Subject: A table-top planetary rover with an arm

Hello,

We sell science kits to schools from a catalogue. Teachers keep asking for a small Mars rover with a robot arm and a camera, which pupils can drive from a tablet or laptop over Wi-Fi and reprogram through a USB lead. We expect to sell about 100 a year.

The lesson is a sample hunt, indoors and dry. The rover threads between obstacles at 0.3 m/s or more, moves sideways to line up with a sample, and lets stones 50 mm high and 80 mm wide pass between its wheels. The arm takes a sample of up to 20 g and 35 mm wide off a stand 100 mm high and carries it without tipping it. It should reach 240 mm from its turning axis and swing through 160 degrees.

Arm aside, the rover has to fit a shelf space 360 mm long, 250 mm wide and 300 mm high. It should weigh no more than 1.3 kg. It must run for an hour's lesson and charge without being opened. One switch must cut all power.

Pupils are not gentle. Allow for a hand leaning on the top with 50 N and a knock of 20 N on the camera.

The picture goes to the 5.8 GHz video receivers that our schools already own. Our add-on sensors bolt to M3 holes on a 20 mm grid, so please give us as much of that grid as you can.

It belongs in the middle of our price range, so cost matters, but it should look like a space vehicle rather than a toy car. We are a 3D-printing workshop of two people. We can cut sheet, but there is no money for moulds, and everything is put together by hand.

Regards,
Kit development

The designer's answer:

**What the sample hunt asks for**

The rover weighs about 1.15 kg, or 11.3 N. With a hand on top, the wheels carry 61 N: about 15 N each if it leans in the middle, and about 40 N on one wheel if it leans on a corner. The arm's worst case is 20 g held at full stretch. The camera's is 20 N at the top of its mast.

**Moving sideways over stones**

Four steered wheels could crab sideways, but they need four more servos. Mecanum wheels do it with the four drive motors alone. I buy 60 mm wheels and 1:48 gearmotors with steel shafts that fit them. At 200 rpm the rim runs at 2π × 0.03 × 200/60 = 0.63 m/s. At the rated 0.02 N m the four wheels push with 4 × 0.02/0.03 = 2.7 N, a quarter of the rover's weight.

The stones decide the body's height. With the 22.5 mm deep motors under the body, the axles would have to lie 61 mm up. That means 122 mm wheels and half the thrust. Instead the body stands on legs, its underside 97 mm up, with the motors on the legs beside the wheels. The lowest thing over the stones is the front cross brace, at 68 mm. The motor shafts' inner ends leave 96 mm between them.

**Legs**

Each leg is a 4 mm lattice plate with 2.5 mm rims that stand 11 mm inboard. At worst, 40 N on the front wheel acts 104 mm ahead of the leg's narrowest section: 4.2 N m. The rims are 13 mm apart there, so each carries 320 N on 2.5 × 15 mm, about 9 MPa. The wheel also stands 20.5 mm outside the plate's middle; that 0.8 N m of twist, and the bottom plate's bending at the leg's bolts, must still be worked out. The front legs are longer than the rear ones, and a 7.5 mm square brace ties them together.

**Body**

Two 3 mm ABS plates, 39 mm apart, carry the 20 mm hole grid. Printed plates would take long and tend to warp; routed sheet is flat. Four spacers stand near the ends, two under the middle and one between the rear pair. With 100 mm of the deck's width counted as a beam over the 120 mm between the middle spacers, 50 N bends it about 3.5 mm. The battery holder lies 11.8 mm below it. Without the middle pair the span is 200 mm, and the sag grows by (200/120)³, or 4.6 times. At the rear the bridges' heat sinks lie only 3.8 mm below the deck. The seventh spacer halves the span between the rear pair to 60 mm, which cuts the sag there to an eighth, about 0.4 mm. The bridges' holder has a notch for it, and the rear motors' leads pass it on both sides.

Crumpled mirror film closes the sides. It weighs about 1 g and gives the spacecraft look.

**An arm for small servos**

A 9 g servo gives 0.18 N m stalled, and I rate it at 0.09. If each joint carried the next joint's servo, the shoulder would hold the whole moment: 20 g at 271 mm, the 41 g gripper at about 196, the 29 g forearm group at 115 and the 20 g upper arm at 35. That is 0.17 N m even before those servos' own weight, close to stall.

So both servos sit at the shoulder. One swings the 70 mm upper arm; the other moves the 90 mm forearm through a crank and rod. Two more rods form parallelograms that hold the gripper's angle, and they lead its moment back to the turret. The shoulder servo now holds (29 + 41 + 20 g) × 70 mm plus the upper arm, 0.07 N m, and the elbow servo about 0.06. The sample keeps its angle without a fifth servo.

**Turret**

The stretched arm tilts the turret with nearly 0.18 N m. I keep that off the servo's plastic output. A 6806 ball bearing, 30 × 42 × 7 mm, carries the arm, and the servo's horn keys into a hub with 0.6 mm free above it. The servo only turns the turret.

**Gripper**

Two meshed gear links and two plain links keep the jaws nearly parallel; they toe in by 1.5 degrees. At the rated 0.09 N m the nearly closed jaws press with 0.09/(2 × 0.028 × cos 8°) = 1.6 N, against a sample's weight of 0.2 N. The tips meet with 6 degrees of servo travel left, which squeezes thin pieces.

**Camera**

On the gripper, the 5 g camera would use up a quarter of the payload. It stands on a 71 mm mast beside the turret instead. The knock bends the 16 mm tube, bored 10 mm, with 20 N × 79.5 mm = 1.6 N m. Over a section modulus of 341 mm³ that is 4.7 MPa, pulling across the printed layers.

**Power and leads**

The motor bridges lose about 2 V, so a single 3.7 V cell would leave too little. Two 18650 cells give 7.4 V and leave 5.4 V for motors rated 3 to 6 V. The pack charges through a socket in the left side, beside the USB window and the rocker switch that cuts the whole supply. With every drive stalled the rover draws 6.5 A; the fuse is 7 A, the pack 8 A and the switch 10 A. A Pico W on a custom board controls motors and servos, with a separate 6 V converter for the servos.

The turret swings less than a turn, so hanging loops feed its leads and no slip ring is needed. The gripper's lead runs in a braided sleeve that slides through ties on the arm's linkage. Its loose tail lies under the deck. The battery and switch plugs share no pair of pins, so swapping them closes no circuit.

**How the pieces are made**

At 100 a year, printing suits every special shape but the two plates and the circuit board. PLA serves most pieces. PETG, which stands more warmth, goes beside motors, bridges, servos and the video transmitter. Legs and arm links lie flat or on edge, so that the strands run along the load. Pivots are drilled to 3.1 mm after printing and take M3 screws with locknuts. Heat-set inserts take the screws of flap, spacers and motors; tapping screws hold most of the rest.

**Assembly and service**

Each leg is built up with its motor, cover and wheel. Seen from above, the axles of the wheels' upper rollers must point toward the rover's middle. The arm is finished on the bench. Deck and arm are then held 70 mm over the open body while the leads are plugged in, and lowered together. The film goes on last. The pack comes out through a flap with two screws. Any other work inside means peeling off the film and lifting deck and arm together.

**Check against the brief**

- Size, arm aside: met, 327 × 220 × 258 mm.
- Mass: met by estimate, 1.15 kg; the first one must be weighed.
- Stones: met, with 68 mm of height and 96 mm of width.
- Speed: to be tested. 0.63 m/s is the motors' rated speed, and a low battery cuts it.
- Sideways movement and turning: met by the wheels. Where they touch the ground, their rollers' axles lie across the lines to the rover's middle, so the 2.7 N turn it with 2.7 N × 0.232 m = 0.62 N m. With left and right wheels exchanged the axles would point nearly at the middle: 133.5 mm along and 98.5 mm across from it, the wheels have (133.5 + 98.5)/(133.5 − 98.5) = 6.6 times the leverage that this would leave.
- Reach: met, 265 mm with the jaws wide open and more when they close.
- Payload: met by calculation, 0.07 N m against 0.09.
- Swing: met, 180 degrees, 75 to the right and 105 to the left.
- Sample width: met, nearly 44 mm at the tips.
- Stand height: met. The tips come down to about 77 mm, so the arm cannot pick low things off the floor.
- Carrying without tipping: met. The gripper points down a constant 6 degrees, and pivot play adds about 1 degree by estimate.
- One hour: to be tested. The 2.6 Ah pack allows 2.6 A on average.
- Hand on the top: to be tested in the middle, over the heat sinks and at the corners. The motors' shafts carry the corner loads too: 15 N × 22 mm over 10.4 mm³ is 32 MPa, but 40 N makes it 85 MPa, too much for the common nylon shaft. Steel yields only above 200 MPa, but costs and weighs more. The shafts' ends are threaded for M2 machine screws, which hold the wheels, because tapping screws won't bite into steel. The gearboxes must be tested with 40 N on the wheel.
- Knock on the camera: to be tested, because it pulls on the bond between layers. If it lasts, 20 N at 226 mm also topples the rover: 4.5 N m against about 11.3 N × 98.5 mm = 1.1 N m. May it fall over, or must the mast give way?
- Charging and USB: met.
- Single switch: missed while a USB lead is plugged in, met for all that the pack feeds. The lead still powers the controller; may that stay, or must the switch cut it too? If it must, the board has to hold the controller off while the switched supply is dead, and pupils can then load programs only with the switch on. No motor or servo should run from it, but the first board must be checked for current that flows back through the controller's 5 V converter.
- Hole grid: met in pitch and size, except where battery, arm, mast and lead openings interrupt it. The holes are plain, though, and nuts under the closed deck can't be reached, so it needs threaded inserts.
- Video: met, with a 5.8 GHz transmitter.
- Wi-Fi: to be tested. The Pico W has the radio, but the metallised film round the body may shorten its range.
- Price: not costed; parts and working hours must be added up before release.

Some weak spots remain. Only the software, which isn't in the model and must be tested before release, keeps the arm off the deck and the camera, and the forearm within 25 to 155 degrees of the upper arm. The wheels have no encoders, so the rover drifts. The servos' plastic gears will strip if pupils force the arm: must they be metal, or will spare servos do?

The model that follows doesn't settle these things yet:
- USB supply, toppling and servo gears: wait for the buyer's answers, and so does the release.
- Deck: needs its threaded inserts.
- Legs and bottom plate: need the sums for twist and bending.

design.py (build123d, millimetres) builds the pieces and their assembly, and ends with product, the parts list, where each made piece names the folder of its shop programs. Its other words: bodies: what moves as one, the first standing still; joins: how the copies of a body hold; joints: a tree, each at 0 in the pose drawn; loops: pins that close a linkage; couples: gears, screws, belts and cables; rolls: how it runs on the floor; cables: drawn only; order: each copy with the way it comes from, and how far; show: about six seconds of the product at work; along: threaded on before the wire is fixed; yearly: how many are made in a year; spec: the ratings, loads, sizes and flows of such a product; drives: what moves each axis; tools: tool points with their payload. Part 1 of 3:

FILE: design.py
"""Four mecanum wheels on lattice legs, a camera mast and a four-servo arm."""
import functools
import math
import random

from build123d import *


# Fasteners and printed fits
M3_CLEAR = 3.4
PIVOT_HOLE = 3.1  # drilled out after printing
HEAD_POCKET = 6  # for an ISO 7045 M3 head
HEAD_H = 2.4
FLAT_HEAD_D, MOTOR_SCREW_L = 5.5, 25  # ISO 7046 M3
INSERT_D, INSERT_L, INSERT_HOLE_L = 4, 5, 7  # M3 heat-set insert
PILOT_29, PILOT_20 = 2.3, 1.6  # for tapping screws 2.9 and 2
CLEAR_20, HEAD_POCKET_20 = 2.4, 4.4  # for the shank and the head of a tapping screw 2
GAP = 0.3  # between printed pieces that move on each other
SEAT_PLAY = 0.25  # all round a spigot, lip or lens in a printed seat
PUSH_PLAY = 0.1  # all round a horn, bearing or pilot that is pushed home
LEAD_IN, MOUTH = 0.4, 0.3  # chamfers on spigots and in holes
LAYER = 0.2

# Body
PLATE_T = 3
PLATE_HALF_L, PLATE_HALF_W = 100, 80
NOSE_R = math.hypot(PLATE_HALF_L, PLATE_HALF_W)  # the front edge is an arc about the middle
CORNER_R = 1
UNDERSIDE = 97
BAY_H = 39
FLOOR = UNDERSIDE + PLATE_T
CEILING = FLOOR + BAY_H
DECK = CEILING + PLATE_T
GRID = 20
GRID_HOLES = [(x, y) for x in range(-90, 111, GRID) for y in range(-60, 61, GRID) if math.hypot(x, y) < NOSE_R - 8]
SPACERS = [(-90, -60), (-90, 60), (110, -40), (110, 40)]
REAR_SPACER = (-90, 0)  # keeps the deck off the bridges' heat sinks
MID_SPACERS = [(-10, -60), (-10, 60), REAR_SPACER]  # screwed from below only; the first two carry the middle of the deck
SPACER_D = 9
FOIL_T = 0.1
FOIL_HEM = 0.5  # its lower edge above the underside
FOIL_LIFT, FOIL_LIFT_Y = 7, (40, 60)  # the same at the rear, where the motor leads pass, and where it comes down to the plate again
FOIL_TAPE, FOIL_STEP = 3, 10
CRINKLE_SPACING, CRINKLE_DEPTH, CRINKLE_SLOPE = 2.5, 3, 33

# Legs
WHEEL_R = 30
AXLE_X = {"front": 145, "rear": -122}
LEG_SLOPE = {"front": 30, "rear": 140}  # from the axle up the leg, above -x
LEG_TOP = {"front": (17, 45), "rear": (-32, -60)}  # x of the lower and the upper edge at the plate
LEG_BOLTS = {"front": (30, 50), "rear": (-30, -50)}
LEG_BOLT_Y = 60
LEG_T = 4
LEG_INNER = PLATE_HALF_W - LEG_T
LEG_END_R, LEG_END_AHEAD = 15.5, 4
FLANGE_T, FLANGE_MARGIN = 4, 5
RIM_T, RIM_H = 2.5, 11
LATTICE_PITCH, LATTICE_HOLE, LATTICE_MARGIN = 7.8, 4.4, 3.2
LATTICE_X = {"front": 77.5, "rear": -74.2}
LATTICE_Z = 73.2
LATTICE_TOP = {"front": 91, "rear": 84}
LATTICE_CLEAR = 27  # solid round the axle, where the motor is screwed on
HUB_HOLE = 11
BRACE_W = 7.5
COVER_L = {"front": 59, "rear": 56}
COVER_H = 22
COVER_WALL = 2
COVER_SHAFT_HOLE, COVER_SINK = 7, 1  # the screws' heads lie this far under the face
LEAD_SLOT_Y, LEAD_SLOT_W, LEAD_SLOT_H = 3.5, 2.2, 3

# TT gear motor
TT_L = 70  # overall length with the front lug
TT_W = 22.5  # gearbox width
TT_T = 18.8  # gearbox thickness
TT_SHAFT = 5.4  # shaft diameter
TT_FLAT = 3.7  # shaft thickness across its two flats
TT_OUT = 9  # shaft length above the gearbox, for the wheel
TT_BACK = 9  # shaft length below z = 0, 0 where there is a shaft on one side only
TT_HX = 20.5  # mounting holes behind the shaft's axis
TT_HY = 17.5  # spacing of the two mounting holes
TT_HOLE = 3  # mounting hole
TT_LUG = 14.3  # the front lug's hole before the shaft's axis
TT_PEG_X, TT_PEG_D, TT_TAB_X, TT_TAB_Z = 11, 4, 49, 8.4
TT_THREAD, TT_THREAD_L = 2, 7  # M2 thread in both ends of the steel shaft

# Rocker switch
SWITCH_L = 21  # rim length, in front of the panel
SWITCH_W = 15  # rim width
SWITCH_RIM = 2  # rim thickness
SWITCH_CUT_L = 19.2  # cut-out length
SWITCH_CUT_W = 13  # cut-out width
SWITCH_PANEL_MIN = 0.8  # thinnest panel
SWITCH_PANEL_MAX = 2.5  # thickest panel
SWITCH_DEPTH = 12.5  # body depth behind the panel's front, without the tabs
SWITCH_TILT = 10  # tilt of the rocker to either side
SWITCH_TAB_W = 4.8  # width of the push-on tabs
SWITCH_TAB_L = 7.5  # length of the tabs
SWITCH_TABS = [[0, 0], [7, 0]]  # tabs' places, x and y

# Charging socket: DC barrel 5.5 x 2.5
JACK_PIN = 2.45  # centre pin
JACK_MOUTH = 6.3  # opening for the plug
JACK_FLANGE = 13.8  # flange diameter
JACK_FLANGE_H = 2  # flange height
JACK_NECK = 12  # major diameter of the neck's thread
JACK_FLATS = 11  # across the neck's two flats
JACK_LEN = 14  # neck length behind the panel's front
JACK_DEEP = 10  # depth that the plug enters
JACK_NUT = 14  # nut, across flats
JACK_NUT_H = 4.3  # nut height
JACK_TAGS = [[0, 0], [0, -4], [0, 4]]  # solder tags, as [x, y]: centre pin, sleeve, switch
JACK_TAG = [2.2, 0.4, 4.5]  # tag: width, thickness, length

# Mecanum wheel, 60 mm
WHEEL_Y, WHEEL_HALF_W = 98.5, 11.5
ROLLERS, ROLLER_R, ROLLER_L, ROLLER_PIN = 9, 5.2, 18, 2
ROLLER_ORBIT = WHEEL_R - ROLLER_R
HUB_BOSS_D, HUB_BOSS_END, HUB_WEB = 9, 77.5, 3
SHAFT_END = LEG_INNER + TT_OUT

# Inside the body
PACK_AT, PACK_L, PACK_W, PACK_H = (10, -30), 68, 37, 18.6
BAY_L, BAY_W, PACK_ROOM, BAY_WALL = PACK_L + 1, PACK_W + 1, PACK_H + 0.6, 2
XT30_L, XT30_W, XT30_H, XT30_PITCH, XT30_NOSE = 21, 10.2, 5.2, 5, 4.4  # a mated pair of XT30U connectors
LOFT_H, LEDGE_L, LEDGE_W, VENT_AT, VENT_SIZE = 6, 4, 18, (20, 13), (14, 10)  # over the pack, for its plug and slack lead
FLAP_T, FLAP_SCREW_X, FLAP_LAP = 2, 40, 2
BAY_SCREWS = [(-FLAP_SCREW_X, -10), (FLAP_SCREW_X, 10)]
PANEL_X, PANEL_T, PANEL_Z, PANEL_RIM = (-58, 24), 2, 121, 3  # the switch holder is a panel in the left side
SWITCH_X, JACK_X, USB_WINDOW = -42, -20, (13, 9)  # the window takes the grip of a micro-USB plug
SWITCH_SCREWS = [(-20, 70), (-9, 70)]
DRIVER_X, DRIVER_Y, DRIVER_SIZE, DRIVER_HOLES = -66, 28, 43, 37  # L298N module
DRIVER_POST_D, DRIVER_POST_H, DRIVER_FRAME_T = 6.4, 9.6, 2
DRIVER_FOOT_H, DRIVER_TAILS = 6.6, 2.5  # the holder's screw bosses end below the modules' solder tails
WAY_PITCH, DRIVER_SUPPLY_AT = 5, (17.5, -7.5)  # its screw terminals
BOSS_D, PILOT_L = 7, 9  # round a tapping screw
DRIVER_FRAME_SCREWS = [(-70, -20), (-70, 20), (-50, 0)]
PCB_T = 1.6
BOARD_X, BOARD_Y, BOARD_NOTCH = (-35, 55), (-6, 75), (-4, 53)  # its rear left corner is cut away for switch, socket and spacer
BOARD_LIFT, BOARD_SPACER_D = 6, 8
BOARD_POSTS = [(-30, 0), (50, 0), (-30, 40), (50, 40), (10, 60)]
BOARD_TOP = FLOOR + BOARD_LIFT + PCB_T
PICO_L, PICO_W, PICO_ROWS, PIN_PITCH, SOCKET_H = 51, 21, 17.78, 2.54, 8.5
BOOTSEL, BOOTSEL_HOLE = (-3.4, 13), (10, 60)  # the Pico's button, from its middle, lies under this grid hole of the deck
PICO_AT = (BOOTSEL_HOLE[0] - BOOTSEL[0], BOOTSEL_HOLE[1] - BOOTSEL[1])
CONNECTORS = {  # ways, pitch, pin size; the socket's length, reach before and behind its pins, floor and wall; the plug's height
    "Power": (2, 3.96, 1.14, 7.9, 4.8, 3.7, 3.2, 9.4, 13.3),  # JST VH
    "Switch": (3, 3.96, 1.14, 11.8, 4.8, 3.7, 3.2, 9.4, 13.3),  # JST VH B2P3, without the middle pin: swapped with the battery's, each plug meets one pin only
    "Supply": (2, 2.5, 0.64, 7.4, 3.4, 2.4, 2.3, 7, 7.5),  # JST XH
    "Camera": (3, 2.5, 0.64, 9.9, 3.4, 2.4, 2.3, 7, 7.5),  # JST XH, the middle way empty: this 5 V plug enters no socket with the pack's voltage
    "Logic": (6, 2.5, 0.64, 17.4, 3.4, 2.4, 2.3, 7, 7.5),  # JST XH
    "Servo": (3, 2.54, 0.64, 7.6, 2.9, 2.9, 3.2, 10.5, 13)}  # Molex KK 254
SOCKETS = {  # kind, middle of the pin row, and its turn
    "battery": ("Power", -3, 0.5, 0), "switch": ("Switch", -21.5, 2.5, 90), "charge": ("Supply", 10.5, 0.5, 0),
    "left bridge": ("Supply", -29, 31.5, 180), "right bridge": ("Supply", -29, 20.5, 180), "camera": ("Camera", 44, 55, 0),
    "left logic": ("Logic", -8.5, 43, -90), "right logic": ("Logic", -8.5, 24, -90),
    "shoulder": ("Servo", 39, 21, 180), "elbow": ("Servo", 39, 28.5, 180), "turret": ("Servo", 39, 36, 180), "gripper": ("Servo", 39, 43.5, 180)}
CONTACT_GRIP = 0.02  # a contact spring is drawn this much into its pin

# Mast and camera
MAST_AT, MAST_D, MAST_H = (60, -50), 16, 71
FOOT_W, FOOT_T, FOOT_R = 30, 3, 4
MAST_BOLTS = [(MAST_AT[0] + i * GRID / 2, MAST_AT[1] + k * GRID / 2) for i in (-1, 1) for k in (-1, 1)]
MAST_BORE, MAST_SPIGOT = 10, 13.7
COLLAR_D, COLLAR_H = 20, 6
GLUE_PLAY = 0.2
BOX_D, BOX_W, BOX_H, BOX_CHAMFER, BOX_TURN, LID_T = 25, 56, 26, 3, 18, 2
BOX_WALL, LID_LIP, LIP_T = 2, 4, 1.4
BARB_L, BARB_OUT, BARB_AT, BARB_RAMP = 14, 0.75, 2.4, 30  # on the lid's lip
LENS_Y, LENS_Z, LENS_D, LENS_RING_D, LENS_RING_H = -9.5, 11.5, 10, 16, 2
AERIAL_X, AERIAL_Y, AERIAL_Z, AERIAL_R = 4, -11, 34, 14
LENS_BLOCK, CAMERA_BACK, CRADLE_L, GUIDE_T, GUIDE_H = 12, 0, 3, 1.6, 2  # the camera's square lens holder lies in a cradle
KEEPER_Y, KEEPER_T, KEEPER_NOSE, KEEPER_DROP = -11.5, 3, 2, 14  # a keeper drops into guides behind the camera
BOX_VENT, BOX_VENT_PITCH, NAIL_NOTCH = (2.4, 14), 5, (8, 1.2)  # in the box's left end

# Micro servo, 9 g: z = 0 is the underside of its ears
SERVO_L, SERVO_W, SERVO_EARS, SERVO_EAR_T, SERVO_HOLE_PITCH = 22.8, 12.2, 32.3, 2.5, 27.8
SERVO_UP, SERVO_DOWN, SERVO_AXIS = 6.8, 15.9, 6.1
SERVO_MID = SERVO_AXIS - SERVO_L / 2
SERVO_HOLES = [SERVO_MID - SERVO_HOLE_PITCH / 2, SERVO_MID + SERVO_HOLE_PITCH / 2]
SERVO_COLLAR_D, SERVO_COLLAR_TOP, SERVO_LEAD_Z = 11.6, 10.8, 4 - SERVO_DOWN
SPLINE_D, SPLINE_TEETH, SPLINE_TOP = 4.8, 20, 13.8
CASE_SCREWS, CASE_SCREW_D, CASE_SCREW_H = [(SERVO_MID + i * (SERVO_L / 2 - 1.7), k * (SERVO_W / 2 - 1.7)) for i in (-1, 1) for k in (-1, 1)], 2.2, 0.8
HORN_TOP, HORN_T, HORN_HUB_D, HORN_HUB_H, HORN_REACH = 15, 1.5, 7.2, 3.7, 16
HORN_POCKET = 2.4
HORN_FLOOR = 1.8  # printed floor under the head of a horn's screw

# Turret
TURRET_X, TURRET_D = 90, 60
TURRET_Z, SKID_D, SKID_H, DISC_H = 144, 57, 3, 6
BASE_TOP = TURRET_Z - 2 * LAYER
# The turret runs on a ball bearing 6806 in the base, and its servo only turns it
BEARING_D, BEARING_OD, BEARING_B, BEARING_LAP = 30, 42, 7, 1.5  # a shoulder covers each ring by the lap
CAP_T, CAP_SEAT, CAP_SCREW_R, CAP_SINK, NIP = 4, 1, 25.5, 2, 0.2  # each ring finds the servo's axis in its play, and is clamped before the nip closes
BEARING_TOP = BASE_TOP - CAP_T + CAP_SEAT
BEARING_Z = BEARING_TOP - BEARING_B
HUB_FLANGE_D, HUB_FLANGE_T, HUB_PILOT_D, HUB_PILOT_H, HUB_SCREW_R, HUB_SINK = 37, 4, 8, 1.6, 11.5, 2.6
HUB_Z = BEARING_Z - HUB_FLANGE_T
HORN_FLOAT = 0.6  # over the horn in the hub: the bearing alone sets the turret's height
BASE_WALL, BASE_SERVO_TURN, BASE_WINDOW, LEAD_WAY, EAR_PILOT_L = 1.8, 135, (10, 14), (8.4, 8), 5.2
LEAD_NOTCH, NOTCH_WALL = 2, 1.5  # for the servo's lead, beside the pilot of its ear's screw
SERVO_SHIFT, SERVO_LIFT = 4.5, 2  # the servo goes down so far off centre, and slides over so high above its seat
BASE_SCREWS = [(-25, 0), (12, -22), (12, 22)]  # clear of the cross brace below
BASE_SERVO_Z = HUB_Z + HORN_POCKET - HORN_TOP
DECK_HOLE_D = 64
CABLE_SLOT_R, CABLE_SLOT = 41, (112, 232)  # behind the turret
SHOULDER = (4, 28.5)  # from the turret's underside
CHEEK_OUT, CHEEK_T, CHEEK_TOP, SERVO_LEAN = 22.5, 5, 40, 4
CHEEK_FOOT = {"right": (-18, 22), "left": (-16, 22)}  # rear and front x
CHEEK_HEAD = {"right": (-3, 17), "left": (-9, 17)}
CHEEK_WAIST = (-16.5, 26)
RIB_IN, RIB_OUT, RIB_R, RIB_FOOT, FOOT_BLEND = 3.3, 6.7, 7, (-8, 20), 1
RIB_PLAY = 0.6  # beside each rib: it takes up the tolerances of cheek, servo, horn and link
HORN_Y = CHEEK_OUT + SERVO_EAR_T - HORN_TOP
PIN_D, PIN_L, PIN_HOLE = 4, 12, 4.1  # an ISO 2338 pin lies between the two horns' screws, whose heads pass its holes
TRUNNION_HOLE = 8  # the crank runs in the left rib, in the plane of its rod

# Arm
UPPER_L, FORE_L, CRANK_L = 70, 90, 29  # between pivots
LEVEL_OFFSET = (-23.5, 16)  # the level rod's pivots from shoulder and elbow
POST_H, DROOP = 25.4, 6  # the wrist rod's pivots above elbow and wrist; the gripper points down a little
ARM_H, ARM_HALF_W = 12, 6
RIB_SLOT_L, HORN_LEG_L = 11, 19  # at the upper arm's root
ROD_W, ROD_T = 9, 3.6
ROD_OUT = -ARM_HALF_W - ROD_T  # right face of the forearm and of both level rods
TRIANGLE_IN = ROD_OUT - GAP
TRIANGLE_OUT = TRIANGLE_IN - ROD_T
FORE_LEFT = 11
CRANK_IN = RIB_OUT + RIB_PLAY
DRIVE_ROD_LEFT = CRANK_IN - GAP
FORK_DEEP, FORK_SHALLOW = 28, 12
LEVEL_SINK = 1.6

# Gripper
PALM_T, PALM_FRONT, PALM_HALF_W, PALM_NOSE_HALF_W, PALM_SHOULDER = 10, 55.5, 20, 9, 47
PALM_RIGHT_FLANK = [(12, -ARM_HALF_W), (25, -10), (37, -PALM_HALF_W)]
PALM_LEFT_FLANK = [(17, PALM_HALF_W), (12, 15), (9, ARM_HALF_W)]  # fuller, for the servo
GEAR_MODULE, GEAR_TEETH, BACKLASH = 1.5, 14, 0.3
GEAR_AT = (36.5, GEAR_MODULE * GEAR_TEETH / 2)
LINK_AT = (51, 4)
LINK_L, LINK_W, LINK_T = 28, 6.5, 4
LINK_TOP = -PALM_T / 2 - GAP
PALM_SINK = 7  # depth of the pivot screws' pockets
FINGER_T, FINGER_END_R, FINGER_L, FINGER_NECK = 5, 4.2, 45, (6, 2.5)
JAW_IN, JAW_OUT = 8, 0.5
JAW_TEETH, JAW_PITCH, JAW_DEPTH = 12, 2, 0.8
JAW_TOE = 1.5  # degrees; the jaws stand parallel once the squeeze has taken up the pivots' play
LINK_SHUT, LINK_OPEN = 2, 68  # the links' angles at the ends of the servo's travel; the tips meet at 8 degrees
SLEEVE_D, WRAP_D, TIE_W, TIE_T = 4.5, 7, 2.5, 0.9
SLEEVE_IN_TIE = (-ROD_T / 2 - SLEEVE_D / 2, 2)

TURRET_ANGLE, UPPER_ANGLE, FORE_ANGLE, GRIP_ANGLE = -30, 16, -55, 45

BASE = (Align.CENTER, Align.CENTER, Align.MIN)
HANGING = (Align.CENTER, Align.CENTER, Align.MAX)


def polar(r, angle, about=(0, 0)):
    return about[0] + r * math.cos(math.radians(angle)), about[1] + r * math.sin(math.radians(angle))


def side(y):
    """A side view's sketch plane at y; it extrudes toward -y."""
    return Plane.XZ.offset(-y)


def bar(a, b, width):
    """A round-ended bar from a to b."""
    with BuildSketch() as sketch:
        SlotCenterPoint(((a[0] + b[0]) / 2, (a[1] + b[1]) / 2), b, width)
    return sketch.sketch


def tangent(point, centre, r, turn):
    """Where a line from the point touches the circle; turn picks one of the two."""
    towards = math.degrees(math.atan2(point[1] - centre[1], point[0] - centre[0]))
    return polar(r, towards + turn * math.degrees(math.acos(r / math.dist(point, centre))), centre)


def outline(points):
    """A flat polygon that faces up, whichever way its points run."""
    area = sum(a[0] * b[1] - a[1] * b[0] for a, b in zip(points, [*points[1:], points[0]]))
    return Face(Wire.make_polygon(points if area > 0 else points[::-1]))


def mouths(builder, *diameters):
    """The rims of the holes of those diameters, or of all holes and pockets, in the flat faces built so far."""
    rims = [w for face in builder.faces().filter_by(GeomType.PLANE) for w in face.inner_wires()]
    return [e for w in rims if not diameters or any(abs(w.length - math.pi * d) < 0.01 for d in diameters) for e in w.edges()]


def roof_steps(hole, pocket):
    """A slot and a square, one layer each, let the printer bridge round a hole in a pocket's roof."""
    with BuildPart() as steps:
        Box(pocket, hole + 0.1, LAYER, align=BASE)
        Box(hole + 0.1, hole + 0.1, 2 * LAYER, align=BASE)
        Cylinder(pocket / 2, 2 * LAYER, align=BASE, mode=Mode.INTERSECT)
    return steps.part


# ---------------------------------------------------------------- body

def plate_outline():
    x, y = PLATE_HALF_L, PLATE_HALF_W
    with BuildSketch() as sketch:
        with BuildLine():
            Polyline((x, y), (-x, y), (-x, -y), (x, -y))
            ThreePointArc((x, -y), (NOSE_R, 0), (x, y))
        make_face()
        fillet(sketch.vertices(), CORNER_R)
    return sketch.sketch


def near(point, centre, half_x, half_y):
    return abs(point[0] - centre[0]) < half_x and abs(point[1] - centre[1]) < half_y


FLAP_SCREWS = [(PACK_AT[0] + i * FLAP_SCREW_X, PACK_AT[1]) for i in (-1, 1)]
ARM_BASE_SCREWS = [(TURRET_X + x, y) for x, y in BASE_SCREWS]
BOTTOM_HOLES = [*[p for p in GRID_HOLES if not near(p, PACK_AT, BAY_L / 2 + 3, BAY_W / 2 + 3) and math.dist(p, (TURRET_X, 0)) > TURRET_D / 2],
                *FLAP_SCREWS, *SWITCH_SCREWS, *ARM_BASE_SCREWS]
DECK_HOLES = [p for p in GRID_HOLES if math.dist(p, (TURRET_X, 0)) > (CABLE_SLOT_R + 5 if p[0] < TURRET_X and p not in MAST_BOLTS else DECK_HOLE_D / 2 + 5)]
WINDOW_R = 2.5


def make_bottom_plate():
    with BuildPart() as plate:
        extrude(plate_outline(), PLATE_T)
        with BuildSketch():
            with Locations(*BOTTOM_HOLES):
                Circle(M3_CLEAR / 2)
            with Locations(PACK_AT):
                RectangleRounded(BAY_L, BAY_W, WINDOW_R)  # battery window
        extrude(amount=PLATE_T, mode=Mode.SUBTRACT)
    return plate.part


def turret_opening():
    """The round hole for the arm's base, widened behind it for the arm's leads."""
    r = (CABLE_SLOT_R - DECK_HOLE_D / 2 + 1) / 2
    with BuildSketch() as sketch:
        Circle(DECK_HOLE_D / 2)
        SlotArc(Edge.make_circle(CABLE_SLOT_R - r, start_angle=CABLE_SLOT[0], end_angle=CABLE_SLOT[1] - 6), 2 * r)
    return Pos(TURRET_X, 0) * sketch.sketch


def make_deck():
    with BuildPart() as deck:
        extrude(plate_outline(), PLATE_T)
        with BuildSketch():
            with Locations(*DECK_HOLES):
                Circle(M3_CLEAR / 2)
            with Locations(MAST_AT):
                Circle(MAST_BORE / 2)  # for the camera's lead
            add(turret_opening())
        extrude(amount=PLATE_T, mode=Mode.SUBTRACT)
    return deck.part


def make_plate_spacer():
    with BuildPart() as spacer:
        Cylinder(SPACER_D / 2, BAY_H, align=BASE)
        chamfer(spacer.edges().filter_by(GeomType.CIRCLE), LEAD_IN)
        with Locations((0, 0, 0), (0, 0, BAY_H - INSERT_HOLE_L)):
            Cylinder(INSERT_D / 2, INSERT_HOLE_L, align=BASE, mode=Mode.SUBTRACT)
        chamfer(mouths(spacer, INSERT_D), MOUTH)
    return spacer.part


def crinkles(length, seed, hem=lambda along: FOIL_HEM):
    """Triangles of a crumpled strip, as (along, up, out); both hems stay flat, for the tape."""
    chance, top, count = random.Random(seed), DECK - UNDERSIDE, round(length / FOIL_STEP)
    stations = [length * (i / count - 0.5) for i in range(count + 1)]
    rows = [*[[Vector(x, hem(x) + z) for x in stations] for z in (0, FOIL_TAPE)], *[[Vector(x, top - z) for x in stations] for z in (FOIL_TAPE, 0)]]
    hems = [t for low, high in (rows[:2], rows[2:]) for i in range(count) for t in ([low[i], low[i + 1], high[i + 1]], [low[i], high[i + 1], high[i]])]
    facets, i, k = [], 0, 0
    while i < count or k < count:  # fans of slanting creases from hem to hem
        for _ in range(chance.randint(1, 5 - (k - i))):
            if k < count:
                facets.append([rows[1][i], rows[2][k + 1], rows[2][k]])
                k += 1
        for _ in range(chance.randint(1, 2 + (k - i))):
            if i < count and i - k < 2:
                facets.append([rows[1][i], rows[1][i + 1], rows[2][k]])
                i += 1
    normal = lambda t: (t[1] - t[0]).cross(t[2] - t[0])
    for _ in range(round(length / CRINKLE_SPACING)):  # a crease buckles, in or out, as far as the film draws
        one = chance.choices(facets, [normal(t).Z ** 2 for t in facets])[0]
        a, b = max(((one[n - 1], one[n]) for n in range(3)), key=lambda e: (e[0] - e[1]).length * chance.uniform(0.5, 1))
        pair = [t for t in facets if a in t and b in t]
        middle, sense = a + (b - a) * chance.uniform(0.3, 0.7), chance.choice((-1, 1))
        for rise in (3, -3, 2, -2, 1.4, -1.4, 0.9, -0.9):
            point = middle + Vector(0, 0, sense * rise)
            split = [[point if p is end else p for p in t] for t in pair for end in (a, b)]
            if len(pair) == 2 and abs(point.Z) <= CRINKLE_DEPTH and all(normal(t).get_angle(Vector(0, 0, 1)) < CRINKLE_SLOPE for t in split):
                facets = [t for t in facets if t not in pair] + split
                break
    return hems + facets


def rear_hem(along):
    """Lifted over the motor leads, and taped down again toward both corners."""
    lifted, down = FOIL_LIFT_Y
    return FOIL_HEM + (FOIL_LIFT - FOIL_HEM) * min(max((down - abs(along)) / (down - lifted), 0), 1)


def foil_face(out):
    """The strip's triangles, that far off the plates' edges: from the switch holder round the tail, the right side and the nose, and back."""
    x, y, r = PLATE_HALF_L + out, PLATE_HALF_W + out, NOSE_R + 0.1 + out  # the hem's short flats touch the plates' arc
    nose_x, nose_angle = math.sqrt(r * r - y * y), math.degrees(math.asin(y / r))

    def straight(a, b):
        way = (Vector(b) - Vector(a)).normalized()
        return lambda share, depth: tuple(Vector(a) * (1 - share) + Vector(b) * share + Vector(way.Y, -way.X) * depth)[:2]

    runs = [(straight((PANEL_X[0], y), (-x, y)), PLATE_HALF_L + PANEL_X[0], (4,)),
            (straight((-x, y), (-x, -y)), 2 * PLATE_HALF_W, (2, rear_hem)),
            (straight((-x, -y), (nose_x, -y)), 2 * PLATE_HALF_L, (1,)),
            (lambda share, depth: polar(r + depth, (2 * share - 1) * nose_angle), 2 * NOSE_R * math.asin(PLATE_HALF_W / NOSE_R), (3,)),
            (straight((nose_x, y), (PANEL_X[1], y)), PLATE_HALF_L - PANEL_X[1], (5,))]
    return [[tuple(round(v, 5) for v in (*lay(p.X / length + 0.5, p.Z), p.Y)) for p in facet] for lay, length, how in runs for facet in crinkles(length, *how)]


def make_side_skirt():
    """One strip of mirror foil off the roll, crumpled by hand and taped round both plates."""
    inner, outer = foil_face(0), foil_face(FOIL_T)
    edges = {(t[n - 1], t[n]): (u[n - 1], u[n]) for t, u in zip(inner, outer) for n in range(3)}
    rim = [facet for (a, b), (c, d) in edges.items() if (b, a) not in edges for facet in ([a, b, d], [a, d, c])]
    with BuildPart() as foil:
        add(Solid(Shell([Face(Wire.make_polygon(facet)) for facet in (*inner, *outer, *rim)])).fix())
    return foil.part


def make_battery_holder():
    height, nest = PACK_ROOM + LOFT_H, (XT30_L + 2 * GAP, XT30_W + 2 * GAP)
    with BuildPart() as holder:
        with BuildSketch():
            RectangleRounded(BAY_L + 2 * BAY_WALL, BAY_W + 2 * BAY_WALL, WINDOW_R + BAY_WALL)
            for x, y in BAY_SCREWS:
                add(bar((x, 0), (x, y), 9))
                with Locations((x - math.copysign(2.5, x), y / 2)):
                    Rectangle(5, abs(y) + 9)
        extrude(amount=height + BAY_WALL)
        with BuildSketch():
            RectangleRounded(BAY_L, BAY_W, WINDOW_R)
        extrude(amount=height, mode=Mode.SUBTRACT)
        with BuildSketch(Plane.XY.offset(PACK_ROOM)):  # a nest for the pack's plug and two ledges; they keep the pack down
            Rectangle(nest[0] + 2 * BAY_WALL, nest[1] + 2 * BAY_WALL)
            Rectangle(*nest, mode=Mode.SUBTRACT)
            Rectangle(BAY_L, XT30_PITCH + 2.6, mode=Mode.SUBTRACT)
            with GridLocations(BAY_L - LEDGE_L, 0, 2, 1):
                Rectangle(LEDGE_L, LEDGE_W)
        extrude(amount=LOFT_H)
        with BuildSketch():
            with GridLocations(VENT_AT[0], 2 * VENT_AT[1], 3, 2):
                RectangleRounded(*VENT_SIZE, 3)  # vents; the lead passes the front left one
        extrude(amount=height + BAY_WALL, mode=Mode.SUBTRACT)
        with Locations((-FLAP_SCREW_X, 0), (FLAP_SCREW_X, 0)):
            Cylinder(INSERT_D / 2, INSERT_HOLE_L, align=BASE, mode=Mode.SUBTRACT)
        with Locations(*BAY_SCREWS):
            Cylinder(PILOT_29 / 2, PILOT_L, align=BASE, mode=Mode.SUBTRACT)
        chamfer(mouths(holder, INSERT_D, PILOT_29), MOUTH)
    return holder.part


def make_battery_flap():
    with BuildPart() as flap:
        with BuildSketch():
            RectangleRounded(BAY_L + 2 * FLAP_LAP, BAY_W + 2 * FLAP_LAP, WINDOW_R + FLAP_LAP)
            SlotCenterToCenter(2 * FLAP_SCREW_X, 10)
            with Locations((-FLAP_SCREW_X, 0), (FLAP_SCREW_X, 0)):
                Circle(M3_CLEAR / 2, mode=Mode.SUBTRACT)
        extrude(amount=FLAP_T)
        with BuildSketch(Plane.XY.offset(FLAP_T)):  # a rim that finds the window and carries the pack
            RectangleRounded(BAY_L - 2 * GAP, BAY_W - 2 * GAP, WINDOW_R)
            RectangleRounded(BAY_L - 8, BAY_W - 22, WINDOW_R, mode=Mode.SUBTRACT)
        extrude(amount=PLATE_T)
        chamfer(flap.faces().sort_by(Axis.Z)[-1].outer_wire().edges(), LEAD_IN)
        chamfer(mouths(flap, M3_CLEAR), MOUTH)
    return flap.part


def jack_hole():
    """Its two flats keep the charging socket from turning."""
    with BuildSketch() as sketch:
        Circle(JACK_NECK / 2 + PUSH_PLAY)
        Rectangle(2 * JACK_NECK, JACK_FLATS + 2 * PUSH_PLAY, mode=Mode.INTERSECT)
    return sketch.sketch


def make_switch_holder():
    """A panel for switch, charging socket and USB plug. It lies against the edges of both plates, which take a finger's push; z = 0 is the floor."""
    middle, length, ports = sum(PANEL_X) / 2, PANEL_X[1] - PANEL_X[0], PANEL_Z - FLOOR
    screws = [(x, y - PLATE_HALF_W) for x, y in SWITCH_SCREWS]
    with BuildPart() as holder:
        with BuildSketch(side(PANEL_T)):
            with Locations((middle, BAY_H / 2)):
                RectangleRounded(length, DECK - UNDERSIDE, CORNER_R)
            with Locations((SWITCH_X, ports)):
                Rectangle(SWITCH_CUT_L + 0.2, SWITCH_CUT_W + 0.1, mode=Mode.SUBTRACT)  # cut-out of a 21 x 15 rocker switch
            with Locations((JACK_X, ports)):
                add(jack_hole(), mode=Mode.SUBTRACT)
            with Locations((PICO_AT[0], ports)):
                RectangleRounded(*USB_WINDOW, 2, mode=Mode.SUBTRACT)
        extrude(amount=PANEL_T)
        with BuildSketch(side(0)):  # a rim finds the gap between the plates
            with Locations((middle, (BAY_H - GAP) / 2)):
                Rectangle(length - 2 * CORNER_R, BAY_H - GAP)
                Rectangle(length - 2 * CORNER_R - 2 * PANEL_T, BAY_H - GAP - 2 * PANEL_T, mode=Mode.SUBTRACT)
        extrude(amount=PANEL_RIM)
        with BuildSketch():
            with Locations(*screws):
                Circle(BOSS_D / 2)
                Rectangle(BOSS_D, -screws[0][1], align=(Align.CENTER, Align.MIN))
                Circle(PILOT_29 / 2, mode=Mode.SUBTRACT)
        extrude(amount=PILOT_L)
        chamfer(mouths(holder, PILOT_29), MOUTH)
    return holder.part


DRIVER_POSTS = [(i * DRIVER_HOLES / 2, s * DRIVER_Y + k * DRIVER_HOLES / 2) for s in (-1, 1) for i in (-1, 1) for k in (-1, 1)]


def make_driver_holder():
    feet = [(x - DRIVER_X, y) for x, y in DRIVER_FRAME_SCREWS]
    with BuildPart() as holder:
        with BuildSketch():
            RectangleRounded(DRIVER_HOLES + 7, 2 * DRIVER_Y + DRIVER_HOLES + 7, 3.5)
            with Locations((REAR_SPACER[0] - DRIVER_X, REAR_SPACER[1])):
                Circle(SPACER_D / 2 + 2 * GAP, mode=Mode.SUBTRACT)  # notch for the rear spacer
            with Locations((0, -DRIVER_Y - 7), (0, DRIVER_Y + 7)):
                RectangleRounded(28, 16, 3, mode=Mode.SUBTRACT)
        extrude(amount=DRIVER_FRAME_T)
        with Locations(*DRIVER_POSTS):
            Cylinder(DRIVER_POST_D / 2, DRIVER_POST_H, align=BASE)
            Cylinder(PILOT_29 / 2, DRIVER_POST_H, align=BASE, mode=Mode.SUBTRACT)
        with Locations(*feet):
            Cylinder(DRIVER_POST_D / 2, DRIVER_FOOT_H, align=BASE)
            Cylinder(PILOT_29 / 2, DRIVER_FOOT_H, align=BASE, mode=Mode.SUBTRACT)
        chamfer(mouths(holder, PILOT_29), MOUTH)
    return holder.part


def make_board_spacer():  # its insert keeps it on the board, which lifts out with the screws as studs
    with BuildPart() as spacer:
        Cylinder(BOARD_SPACER_D / 2, BOARD_LIFT, align=BASE)
        Cylinder(INSERT_D / 2, BOARD_LIFT, align=BASE, mode=Mode.SUBTRACT)
        chamfer(mouths(spacer), MOUTH)
    return spacer.part


BOARD_CORNER_R, BOARD_HOLE, POWER_PIN_HOLE = 2, 3.2, 1.7


def board_corners(inset=0):
    (x0, x1), (y0, y1), (x, y) = BOARD_X, BOARD_Y, BOARD_NOTCH
    return [(x0 + inset, y0 + inset), (x1 - inset, y0 + inset), (x1 - inset, y1 - inset), (x + inset, y1 - inset), (x + inset, y - inset), (x0 + inset, y - inset)]


def pin_places(kind):
    """Along a connector's row, from its middle; the switch's has pins in its outer ways only."""
    ways, pitch = CONNECTORS[kind][:2]
    return [((n - (ways - 1) / 2) * pitch, 0) for n in range(0, ways, 2 if kind == "Switch" else 1)]


def make_control_board():
    with BuildPart() as board:
        with BuildSketch() as plan:
            add(outline(board_corners()))
            fillet(plan.vertices(), BOARD_CORNER_R)
            with Locations(*BOARD_POSTS):
                Circle(BOARD_HOLE / 2, mode=Mode.SUBTRACT)
            for kind, x, y, turn in (SOCKETS["battery"], SOCKETS["switch"]):
                with Locations(Location((x, y), turn)), Locations(*pin_places(kind)):
                    Circle(POWER_PIN_HOLE / 2, mode=Mode.SUBTRACT)
        extrude(amount=PCB_T)
    return board.part


# ---------------------------------------------------------------- legs

def up_leg(end, along, across=0):
    """A point of the leg's side view, from its axle."""
    return polar(across, 90 - LEG_SLOPE[end], polar(along, 180 - LEG_SLOPE[end]))


def motor_holes(end):
    return [up_leg(end, TT_HX, k * TT_HY / 2) for k in (-1, 1)]


LEG_H = UNDERSIDE - WHEEL_R
BRACE_AT = (LATTICE_X["front"] - AXLE_X["front"], LATTICE_Z - WHEEL_R)


@functools.cache
def right_leg(end):
    """Its origin is on the axle, in the rover's middle plane."""
    way = 1 if end == "front" else -1
    low, high = [(x - AXLE_X[end], LEG_H) for x in LEG_TOP[end]]
    nose = up_leg(end, -LEG_END_AHEAD)
    bolts = [x - AXLE_X[end] for x in LEG_BOLTS[end]]
    with BuildSketch() as shape:
        add(outline([low, tangent(low, nose, LEG_END_R, way), nose, tangent(high, nose, LEG_END_R, -way), high]))
        with Locations(nose):
            Circle(LEG_END_R)
    with BuildSketch() as lattice:
        with Locations((LATTICE_X[end] - AXLE_X[end], LATTICE_Z - WHEEL_R)):
            with GridLocations(LATTICE_PITCH, LATTICE_PITCH, 15, 11):
                Rectangle(LATTICE_HOLE, LATTICE_HOLE)
        add(offset(shape.sketch, -LATTICE_MARGIN, mode=Mode.PRIVATE), mode=Mode.INTERSECT)
    windows = [f for f in lattice.faces() if f.area > 2.5 and f.center().length > LATTICE_CLEAR and f.center().Y < LATTICE_TOP[end] - WHEEL_R
               and (end == "rear" or (f.center() - Vector(*BRACE_AT)).length > 1)]
    with BuildPart() as rims:  # stiffeners along both edges, which run out at the motor cover
        with BuildSketch(side(-LEG_INNER)):
            add(shape.sketch)
            add(offset(shape.sketch, -RIM_T, mode=Mode.PRIVATE), mode=Mode.SUBTRACT)
        extrude(amount=-RIM_H)
        ray = polar(1, 180 - LEG_SLOPE[end])
        top = (high[0] * ray[0] + high[1] * ray[1])
        with BuildSketch(Plane((0, -LEG_INNER, 0), (ray[0], 0, ray[1]), (-ray[1], 0, ray[0]))):
            add(outline([(COVER_L[end] + GAP, 0), (COVER_L[end] + GAP, 1), (top, RIM_H), (top + 40, RIM_H), (top + 40, 0)]))
        extrude(amount=40, both=True, mode=Mode.INTERSECT)
    with BuildPart() as leg:
        with BuildSketch(side(-LEG_INNER)):
            add(shape.sketch)
            add(windows, mode=Mode.SUBTRACT)
            Circle(HUB_HOLE / 2, mode=Mode.SUBTRACT)
            with Locations(*motor_holes(end)):
                Circle(INSERT_D / 2, mode=Mode.SUBTRACT)
            if end == "front":
                with Locations(BRACE_AT):
                    Circle(M3_CLEAR / 2, mode=Mode.SUBTRACT)
        extrude(amount=LEG_T)
        add(rims.part)
        edge, inboard = sorted((low[0], high[0])), FLANGE_MARGIN - LEG_BOLT_Y
        ends = (min(bolts) - FLANGE_MARGIN, max(bolts) + FLANGE_MARGIN)
        with BuildSketch(Plane.XY.offset(LEG_H)):  # flange under the bottom plate
            add(outline([(edge[0], -LEG_INNER), (edge[1], -LEG_INNER), (ends[1], RIM_H - LEG_INNER), (ends[1], inboard), (ends[0], inboard), (edge[0], RIM_H - LEG_INNER)]))
            with Locations(*[(x, -LEG_BOLT_Y) for x in bolts]):
                Circle(M3_CLEAR / 2, mode=Mode.SUBTRACT)
        extrude(amount=-FLANGE_T)
        chamfer(mouths(leg, M3_CLEAR, HUB_HOLE), MOUTH)
    return leg.part


def make_front_right_leg():
    return right_leg("front")


def make_front_left_leg():
    return mirror(right_leg("front"), Plane.XZ)


def make_rear_right_leg():
    return right_leg("rear")


def make_rear_left_leg():
    return mirror(right_leg("rear"), Plane.XZ)


def motor_cover(end):
    """In the gear motor's coordinates: the shaft is z, and the open side lies against the leg."""
    face, sink_r = TT_T - COVER_H, FLAT_HEAD_D / 2 + 0.1

    def plan(inset):
        with BuildSketch() as sketch:
            with Locations((LEG_END_AHEAD, 0)):
                Circle(LEG_END_R - inset)
                Rectangle(COVER_L[end] + LEG_END_AHEAD - inset, 2 * (LEG_END_R - inset), align=(Align.MAX, Align.CENTER))
        return sketch.sketch

    with BuildPart() as cover:
        extrude(Pos(Z=face) * plan(0), COVER_H)
        extrude(plan(COVER_WALL), TT_T, mode=Mode.SUBTRACT)
        with Locations((0, 0, face)):
            Cylinder(COVER_SHAFT_HOLE / 2, -face, align=BASE, mode=Mode.SUBTRACT)
        with Locations((-TT_HX, -TT_HY / 2, face), (-TT_HX, TT_HY / 2, face)):
            Cylinder(M3_CLEAR / 2, -face, align=BASE, mode=Mode.SUBTRACT)
            Cylinder(sink_r, COVER_SINK - 0.1, align=BASE, mode=Mode.SUBTRACT)
            with Locations((0, 0, COVER_SINK - 0.1)):
                Cone(sink_r, 1, sink_r - 1, align=BASE, mode=Mode.SUBTRACT)
        with Locations((-TT_PEG_X, 0, 0)):
            Cylinder(TT_PEG_D / 2 + 0.25, 2.2, align=HANGING, mode=Mode.SUBTRACT)  # for the gearbox's peg
        with Locations((-COVER_L[end], -LEAD_SLOT_Y, TT_T), (-COVER_L[end], LEAD_SLOT_Y, TT_T)):
            Box(3 * COVER_WALL, LEAD_SLOT_W, LEAD_SLOT_H, align=HANGING, mode=Mode.SUBTRACT)  # the leg shuts a knotted lead in each
        chamfer(mouths(cover, M3_CLEAR, TT_PEG_D + 0.5), MOUTH)
    return cover.part


def make_front_motor_cover():
    return motor_cover("front")


def make_rear_motor_cover():
    return motor_cover("rear")


def make_cross_brace():
    with BuildPart() as brace:
        Box(BRACE_W, 2 * LEG_INNER, BRACE_W)
        chamfer(brace.edges().filter_by(Axis.Y), LEAD_IN)
        with Locations(*[(0, s * (LEG_INNER - INSERT_HOLE_L / 2), 0) for s in (-1, 1)]):
            Cylinder(INSERT_D / 2, INSERT_HOLE_L, rotation=(90, 0, 0), mode=Mode.SUBTRACT)
        chamfer(mouths(brace), MOUTH)
    return brace.part


# ---------------------------------------------------------------- mast

def make_mast():
    with BuildPart() as mast:
        with BuildSketch():
            RectangleRounded(FOOT_W, FOOT_W, FOOT_R)
            with GridLocations(GRID, GRID, 2, 2):
                Circle(M3_CLEAR / 2, mode=Mode.SUBTRACT)
        extrude(amount=FOOT_T)
        Cylinder(MAST_D / 2, MAST_H, align=BASE)
        fillet([e for e in mast.edges().filter_by(GeomType.CIRCLE) if abs(e.radius - MAST_D / 2) < 0.01 and e.center().Z < MAST_H / 2], 1.5)
        Cylinder(MAST_SPIGOT / 2, MAST_H + BOX_WALL, align=BASE)
        chamfer(mast.edges().sort_by(Axis.Z)[-1], LEAD_IN)
        Cylinder(MAST_BORE / 2, MAST_H + BOX_WALL, align=BASE, mode=Mode.SUBTRACT)
        chamfer(mouths(mast, M3_CLEAR, MAST_BORE), MOUTH)
    return mast.part


def make_mast_collar():
    with BuildPart() as collar:
        Cylinder(COLLAR_D / 2, COLLAR_H, align=BASE)
        Cylinder(MAST_D / 2 + GLUE_PLAY, COLLAR_H, align=BASE, mode=Mode.SUBTRACT)
        chamfer(collar.edges().filter_by(GeomType.CIRCLE).group_by(Axis.Z)[0].sort_by(SortBy.RADIUS)[0], LEAD_IN)
    return collar.part


def box_plan(inset=0):
    with BuildSketch() as sketch:
        Rectangle(BOX_D - 2 * inset, BOX_W - 2 * inset)
        chamfer(sketch.vertices(), BOX_CHAMFER - 0.6 * inset)
    return sketch.sketch


def barbs(play=0):
    """Section of the two barbs under the lid: a gentle ramp goes in, and a steep one lets go when the lid is prised up."""
    root, out = BOX_D / 2 - BOX_WALL - SEAT_PLAY, BARB_OUT + play
    with BuildSketch(Plane.XZ) as sketch:
        add(outline([(root, out - BARB_AT), (root + out, -BARB_AT), (root, -BARB_AT - out / math.tan(math.radians(BARB_RAMP)))]))
        mirror(about=Plane.YZ)
    return sketch.sketch


def make_camera_box():
    inner, seat, slot = BOX_D / 2 - BOX_WALL, LENS_BLOCK + 2 * PUSH_PLAY, KEEPER_T + 2 * PUSH_PLAY
    with BuildPart() as box:
        extrude(box_plan(), BOX_H)
        extrude(Pos(Z=BOX_WALL) * box_plan(BOX_WALL), BOX_H, mode=Mode.SUBTRACT)
        with Locations(Location((BOX_D / 2, LENS_Y, LENS_Z), (0, 90, 0))):
            Cone(LENS_RING_D / 2 + 0.5, LENS_RING_D / 2 - 1.2, LENS_RING_H, align=BASE)
            fillet(box.faces().sort_by(Axis.X)[-1].edges(), LENS_RING_H)
            Cylinder(LENS_D / 2 + SEAT_PLAY, 2 * (BOX_WALL + 1), mode=Mode.SUBTRACT)
        Cylinder(MAST_SPIGOT / 2 + SEAT_PLAY, BOX_WALL, align=BASE, mode=Mode.SUBTRACT)
        chamfer(mouths(box, MAST_SPIGOT + 2 * SEAT_PLAY, LENS_D + 2 * SEAT_PLAY), MOUTH)
        extrude(Pos(Z=BOX_H) * barbs(LAYER), BARB_L / 2 + 1, both=True, mode=Mode.SUBTRACT)
        with BuildSketch(Plane.YZ.offset(inner)):  # cradle
            with Locations((LENS_Y, 0)):
                Rectangle(seat + 2 * GUIDE_T, LENS_Z + LENS_BLOCK / 4, align=(Align.CENTER, Align.MIN))
            with Locations((LENS_Y, LENS_Z - seat / 2)):
                Rectangle(seat, seat, align=(Align.CENTER, Align.MIN), mode=Mode.SUBTRACT)
        extrude(amount=-CRADLE_L)
        with BuildSketch(side(KEEPER_Y - slot / 2), side(KEEPER_Y + slot / 2 + GUIDE_T)):  # the keeper's guides
            rib, low, top = GUIDE_H - inner, BOX_WALL + GUIDE_H, BOX_WALL + KEEPER_DROP - 1
            add(outline([(-inner, BOX_WALL), (CAMERA_BACK, BOX_WALL), (CAMERA_BACK, low), (rib, low), (rib, top - GUIDE_H), (-inner, top)]))
        extrude(amount=GUIDE_T)
        with BuildSketch(side(BOX_W / 2)):  # vents, and a notch for the nail that lifts the lid
            with Locations((0, BOX_H / 2)), GridLocations(BOX_VENT_PITCH, 0, 3, 1):
                Rectangle(*BOX_VENT)
            with Locations((0, BOX_H)):
                Rectangle(*NAIL_NOTCH, align=(Align.CENTER, Align.MAX))
        extrude(amount=BOX_WALL, mode=Mode.SUBTRACT)
    return box.part


def make_camera_keeper():
    """It drops in behind the camera, whose back it touches with two noses, and the lid's lip shuts it in."""
    back, top, waist = BOX_WALL - BOX_D / 2 + PUSH_PLAY, BOX_H - LID_LIP - LAYER, CAMERA_BACK - 2 * KEEPER_NOSE
    noses = [p for z in (LENS_Z - LENS_BLOCK / 2, LENS_Z + LENS_BLOCK / 2 - KEEPER_NOSE)
             for p in ((waist, z - KEEPER_NOSE), (CAMERA_BACK, z), (CAMERA_BACK, z + KEEPER_NOSE), (waist, z + 2 * KEEPER_NOSE))]
    with BuildPart() as keeper:
        with BuildSketch(Plane.XZ):
            add(outline([(back, BOX_WALL + LEAD_IN), (back + LEAD_IN, BOX_WALL), (waist, BOX_WALL), *noses, (waist, top), (back, top)]))
        extrude(amount=KEEPER_T / 2, both=True)
    return keeper.part


def make_camera_lid():
    with BuildPart() as lid:
        extrude(box_plan(), LID_T)
        with BuildSketch():  # lip
            add(box_plan(BOX_WALL + SEAT_PLAY))
            add(box_plan(BOX_WALL + SEAT_PLAY + LIP_T), mode=Mode.SUBTRACT)
        extrude(amount=-LID_LIP)
        extrude(barbs(), BARB_L / 2, both=True)
        extrude(bar((AERIAL_X, AERIAL_Y), (BOX_D, AERIAL_Y), 3.5), LID_T + LID_LIP, both=True, mode=Mode.SUBTRACT)  # it slides on under the aerial; the slot is also a vent
    return lid.part


# ---------------------------------------------------------------- arm

def horn_plan(play=0):
    with BuildSketch() as sketch:
        Circle(HORN_HUB_D / 2 + play)
        tip = HORN_REACH - 1.7
        add(outline([(0, -2.6 - play), (tip, -1.7 - play), (tip, 1.7 + play), (0, 2.6 + play)]))
        with Locations((tip, 0)):
            Circle(1.7 + play)
    return sketch.sketch


def servo_window():
    """The cut-out and the two pilot holes of a 9 g servo, about its output."""
    with BuildSketch() as sketch:
        with Locations((SERVO_MID, 0)):
            Rectangle(SERVO_L + 2 * SEAT_PLAY, SERVO_W + 2 * SEAT_PLAY)
        with Locations(*[(x, 0) for x in SERVO_HOLES]):
            Circle(PILOT_20 / 2)
    return sketch.sketch


CAP_SCREWS = [polar(CAP_SCREW_R, BASE_SERVO_TURN + k * 120) for k in range(3)]
HUB_SCREWS = [polar(HUB_SCREW_R, 60 + k * 120) for k in range(3)]
INNER_SHOULDER_R, OUTER_SHOULDER_R = BEARING_D / 2 + BEARING_LAP, BEARING_OD / 2 - BEARING_LAP

def make_arm_base():
    """A cup that stands on the bottom plate: the servo sits in its middle, and the bearing's outer ring in its mouth."""
    r, room, seat_r = TURRET_D / 2, TURRET_D / 2 - BASE_WALL, BEARING_OD / 2 + PUSH_PLAY
    height, shoulder, ears = BASE_TOP - CAP_T - NIP - FLOOR, BEARING_Z - FLOOR, BASE_SERVO_Z - FLOOR
    servo = Plane.XY.rotated((0, 0, BASE_SERVO_TURN))
    roof, notch = BASE_WALL + LEAD_WAY[1], (SERVO_AXIS + SEAT_PLAY + LEAD_NOTCH, PILOT_20 / 2 + NOTCH_WALL)
    with BuildPart() as base:
        with BuildSketch(Plane.XZ):
            add(outline([(0, 0), (r - LEAD_IN, 0), (r, LEAD_IN), (r, height), (seat_r + LEAD_IN, height), (seat_r, height - LEAD_IN), (seat_r, shoulder),
                         (OUTER_SHOULDER_R, shoulder), (OUTER_SHOULDER_R, shoulder - 1), (room, shoulder - 1 - room + OUTER_SHOULDER_R), (room, BASE_WALL), (0, BASE_WALL)]))
        revolve(axis=Axis.Z)
        with Locations((0, 0, BASE_WALL)), PolarLocations(r, 3, BASE_SERVO_TURN):  # windows for air; the lead passes one
            Box(3 * BASE_WALL, *BASE_WINDOW, align=BASE, mode=Mode.SUBTRACT)
        with Locations(*BASE_SCREWS):
            Cylinder(BOSS_D / 2, PILOT_L, align=BASE)
        with BuildSketch(servo):
            with Locations((SERVO_MID, 0)):
                Rectangle(SERVO_EARS + 3, SERVO_W + 4)
        extrude(amount=ears)
        with BuildSketch(servo.offset(ears)) as window:
            add(servo_window())
        extrude(amount=-EAR_PILOT_L, mode=Mode.SUBTRACT)
        extrude(window.sketch.faces().sort_by(SortBy.AREA)[-1], -ears, mode=Mode.SUBTRACT)
        with BuildSketch(Plane.XZ.rotated((0, 0, BASE_SERVO_TURN))):  # way for the lead and its plug; its roof slants up beside the notch
            add(outline([(0, BASE_WALL), (SERVO_EARS / 2, BASE_WALL), (SERVO_EARS / 2, roof), (notch[0], roof), (0, roof + notch[0])]))
        extrude(amount=LEAD_WAY[0] / 2, both=True, mode=Mode.SUBTRACT)
        with BuildSketch(servo.offset(BASE_WALL)):  # the window is open on one side, with a notch for the lead
            with Locations(notch):
                Rectangle(SERVO_L + 2 * SEAT_PLAY + LEAD_NOTCH, SERVO_W / 2, align=(Align.MAX, Align.MIN))
        extrude(amount=ears - BASE_WALL, mode=Mode.SUBTRACT)
        with BuildSketch(servo.offset(ears)):  # the servo's far ear passes the bearing's shoulder
            with Locations((SERVO_MID, SERVO_SHIFT / 2)):
                RectangleRounded(SERVO_EARS + 2 * GAP, SERVO_W + SERVO_SHIFT + 2 * GAP, 1)
        extrude(amount=height, mode=Mode.SUBTRACT)
        with Locations(*BASE_SCREWS):
            Cylinder(PILOT_29 / 2, PILOT_L, align=BASE, mode=Mode.SUBTRACT)
        with Locations(*[(x, y, height) for x, y in CAP_SCREWS]):
            Cylinder(PILOT_20 / 2, BEARING_B, align=HANGING, mode=Mode.SUBTRACT)
        chamfer(mouths(base, PILOT_29, PILOT_20), MOUTH)
    return base.part


def make_bearing_cap():
    """It is centred by the bearing's outer ring and clamps it; z = 0 is its top."""
    with BuildPart() as cap:
        Cylinder(TURRET_D / 2, CAP_T, align=HANGING)
        chamfer(cap.edges().sort_by(Axis.Z)[-1], LEAD_IN)
        Cylinder(OUTER_SHOULDER_R, CAP_T, align=HANGING, mode=Mode.SUBTRACT)
        with Locations((0, 0, -CAP_T)):
            Cylinder(BEARING_OD / 2 + PUSH_PLAY, CAP_SEAT, align=BASE, mode=Mode.SUBTRACT)
        chamfer(mouths(cap, BEARING_OD + 2 * PUSH_PLAY), MOUTH)
        with Locations(*CAP_SCREWS):
            CounterBoreHole(CLEAR_20 / 2, HEAD_POCKET_20 / 2, CAP_SINK)
            add(Pos(Z=-CAP_SINK) * Rot(X=180) * roof_steps(CLEAR_20, HEAD_POCKET_20), mode=Mode.SUBTRACT)
    return cap.part


def make_turret_hub():
    """Its flange draws the bearing's inner ring and the spacer up against the turret; the horn keys into its underside, free along the axis."""
    r, top, pilot_r, rim = BEARING_D / 2 - PUSH_PLAY, TURRET_Z - NIP - HUB_Z, HUB_PILOT_D / 2 - PUSH_PLAY, HUB_FLANGE_T - 1
    pocket = HORN_POCKET + HORN_FLOAT
    with BuildPart() as hub:
        with BuildSketch(Plane.XZ):
            add(outline([(0, 0), (HUB_FLANGE_D / 2, 0), (HUB_FLANGE_D / 2, rim), (INNER_SHOULDER_R, HUB_FLANGE_T), (r, HUB_FLANGE_T),
                         (r, top - LEAD_IN), (r - LEAD_IN, top), (pilot_r, top), (pilot_r, top + HUB_PILOT_H - LEAD_IN), (pilot_r - LEAD_IN, top + HUB_PILOT_H), (0, top + HUB_PILOT_H)]))
        revolve(axis=Axis.Z)
        extrude(horn_plan(PUSH_PLAY), pocket, mode=Mode.SUBTRACT)
        with Locations((0, 0, top + HUB_PILOT_H)):
            Hole(HEAD_POCKET_20 / 2)  # clear of the head of the horn's screw
        add(Pos(Z=pocket) * Rot(Z=90) * roof_steps(HEAD_POCKET_20, HORN_HUB_D + 2 * PUSH_PLAY), mode=Mode.SUBTRACT)
        with Locations(*[(x, y, top) for x, y in HUB_SCREWS]):
            Cylinder(PILOT_29 / 2, PILOT_L, align=HANGING, mode=Mode.SUBTRACT)
        chamfer(mouths(hub, PILOT_29), MOUTH)
    return hub.part


def make_bearing_spacer():
    with BuildPart() as spacer:
        Cylinder(INNER_SHOULDER_R + 0.3, TURRET_Z - BEARING_TOP, align=BASE)
        Cylinder(BEARING_D / 2 + PUSH_PLAY, TURRET_Z - BEARING_TOP, align=BASE, mode=Mode.SUBTRACT)
        chamfer(mouths(spacer), MOUTH)
    return spacer.part


LEVEL_PIVOT = (SHOULDER[0] + LEVEL_OFFSET[0], SHOULDER[1] + LEVEL_OFFSET[1])


def make_turret():
    r, eye = TURRET_D / 2, ROD_W / 2
    corners = {hand: [*[(x, CHEEK_TOP) for x in CHEEK_HEAD[hand]], *[(x, DISC_H) for x in reversed(CHEEK_FOOT[hand])]] for hand in CHEEK_FOOT}
    with BuildPart() as cheeks:
        with BuildSketch(side(CHEEK_T - CHEEK_OUT)) as right:  # the right cheek, with the horn for the level rod
            with BuildLine():
                back, top = polar(eye, 205, LEVEL_PIVOT), polar(eye, 55, LEVEL_PIVOT)
                Polyline(*corners["right"])
                Spline(corners["right"][-1], CHEEK_WAIST, back, tangents=((0.1, 1), polar(1, 115)))
                ThreePointArc(back, polar(eye, 130, LEVEL_PIVOT), top)
                TangentArc(top, corners["right"][0], tangent=polar(1, -35))
            make_face()
            fillet(right.vertices().sort_by_distance(corners["right"][1])[0], 2)
            with Locations(LEVEL_PIVOT):
                Circle(PIVOT_HOLE / 2, mode=Mode.SUBTRACT)
        extrude(amount=CHEEK_T)
        with BuildSketch(side(CHEEK_OUT)) as left:
            add(outline(corners["left"]))
            fillet(left.vertices().group_by(Axis.Y)[-1], 2)
        extrude(amount=CHEEK_T)
        with BuildSketch(Plane.XZ):
            with Locations(SHOULDER):
                add(servo_window(), rotation=90 - SERVO_LEAN)
        extrude(amount=CHEEK_OUT, both=True, mode=Mode.SUBTRACT)
        with BuildSketch(side(CHEEK_OUT)):  # the left window is open behind: its servo slides in with the crank screwed on
            with Locations(Location(SHOULDER, 90 - SERVO_LEAN)), Locations((SERVO_MID, 0)):
                Rectangle(SERVO_L + 2 * SEAT_PLAY, r, align=(Align.CENTER, Align.MIN))
        extrude(amount=CHEEK_T, mode=Mode.SUBTRACT)
        with BuildSketch(side(RIB_OUT), side(-RIB_IN)):  # two ribs carry the shoulder pin
            feet = [(x, DISC_H) for x in RIB_FOOT]
            add(outline([*feet, tangent(feet[1], SHOULDER, RIB_R, 1), tangent(feet[0], SHOULDER, RIB_R, -1)]))
            with Locations(SHOULDER):
                Circle(RIB_R)
                Circle(PIN_HOLE / 2, mode=Mode.SUBTRACT)
        extrude(amount=RIB_OUT - RIB_IN)
        with BuildSketch(side(RIB_OUT)):
            with Locations(SHOULDER):
                Circle(TRUNNION_HOLE / 2)
        extrude(amount=RIB_OUT - RIB_IN, mode=Mode.SUBTRACT)
        with BuildSketch():  # the cheeks' fronts follow the disc
            Circle(r - 0.8)
            Rectangle(r, 2 * r, align=(Align.MAX, Align.CENTER))
        extrude(amount=2 * CHEEK_TOP, mode=Mode.INTERSECT)
    with BuildPart() as turret:
        with BuildSketch(Plane.XZ) as section:
            add(outline([(0, 0), (SKID_D / 2, 0), (SKID_D / 2, SKID_H - 1.2), (r, SKID_H), (r, DISC_H), (0, DISC_H)]))
            fillet(section.vertices().group_by(Axis.Y)[-1].sort_by(Axis.X)[-1], 0.7)
        revolve(axis=Axis.Z)
        add(cheeks.part)
        fillet([e for e in turret.edges().filter_by(GeomType.LINE) if abs(e.center().Z - DISC_H) < 0.01 and abs(e.center().Y) < RIB_OUT + 0.01], FOOT_BLEND)
        Cylinder(HUB_PILOT_D / 2, HUB_PILOT_H + LAYER, align=BASE, mode=Mode.SUBTRACT)  # the hub's pilot and screws
        with Locations(*HUB_SCREWS):
            Cylinder(M3_CLEAR / 2, DISC_H, align=BASE, mode=Mode.SUBTRACT)
            with Locations((0, 0, DISC_H - HUB_SINK)):
                Cylinder(HEAD_POCKET / 2, HUB_SINK + FOOT_BLEND, align=BASE, mode=Mode.SUBTRACT)
        chamfer(mouths(turret, PIVOT_HOLE, PIN_HOLE, TRUNNION_HOLE, HUB_PILOT_D), MOUTH)
    return turret.part
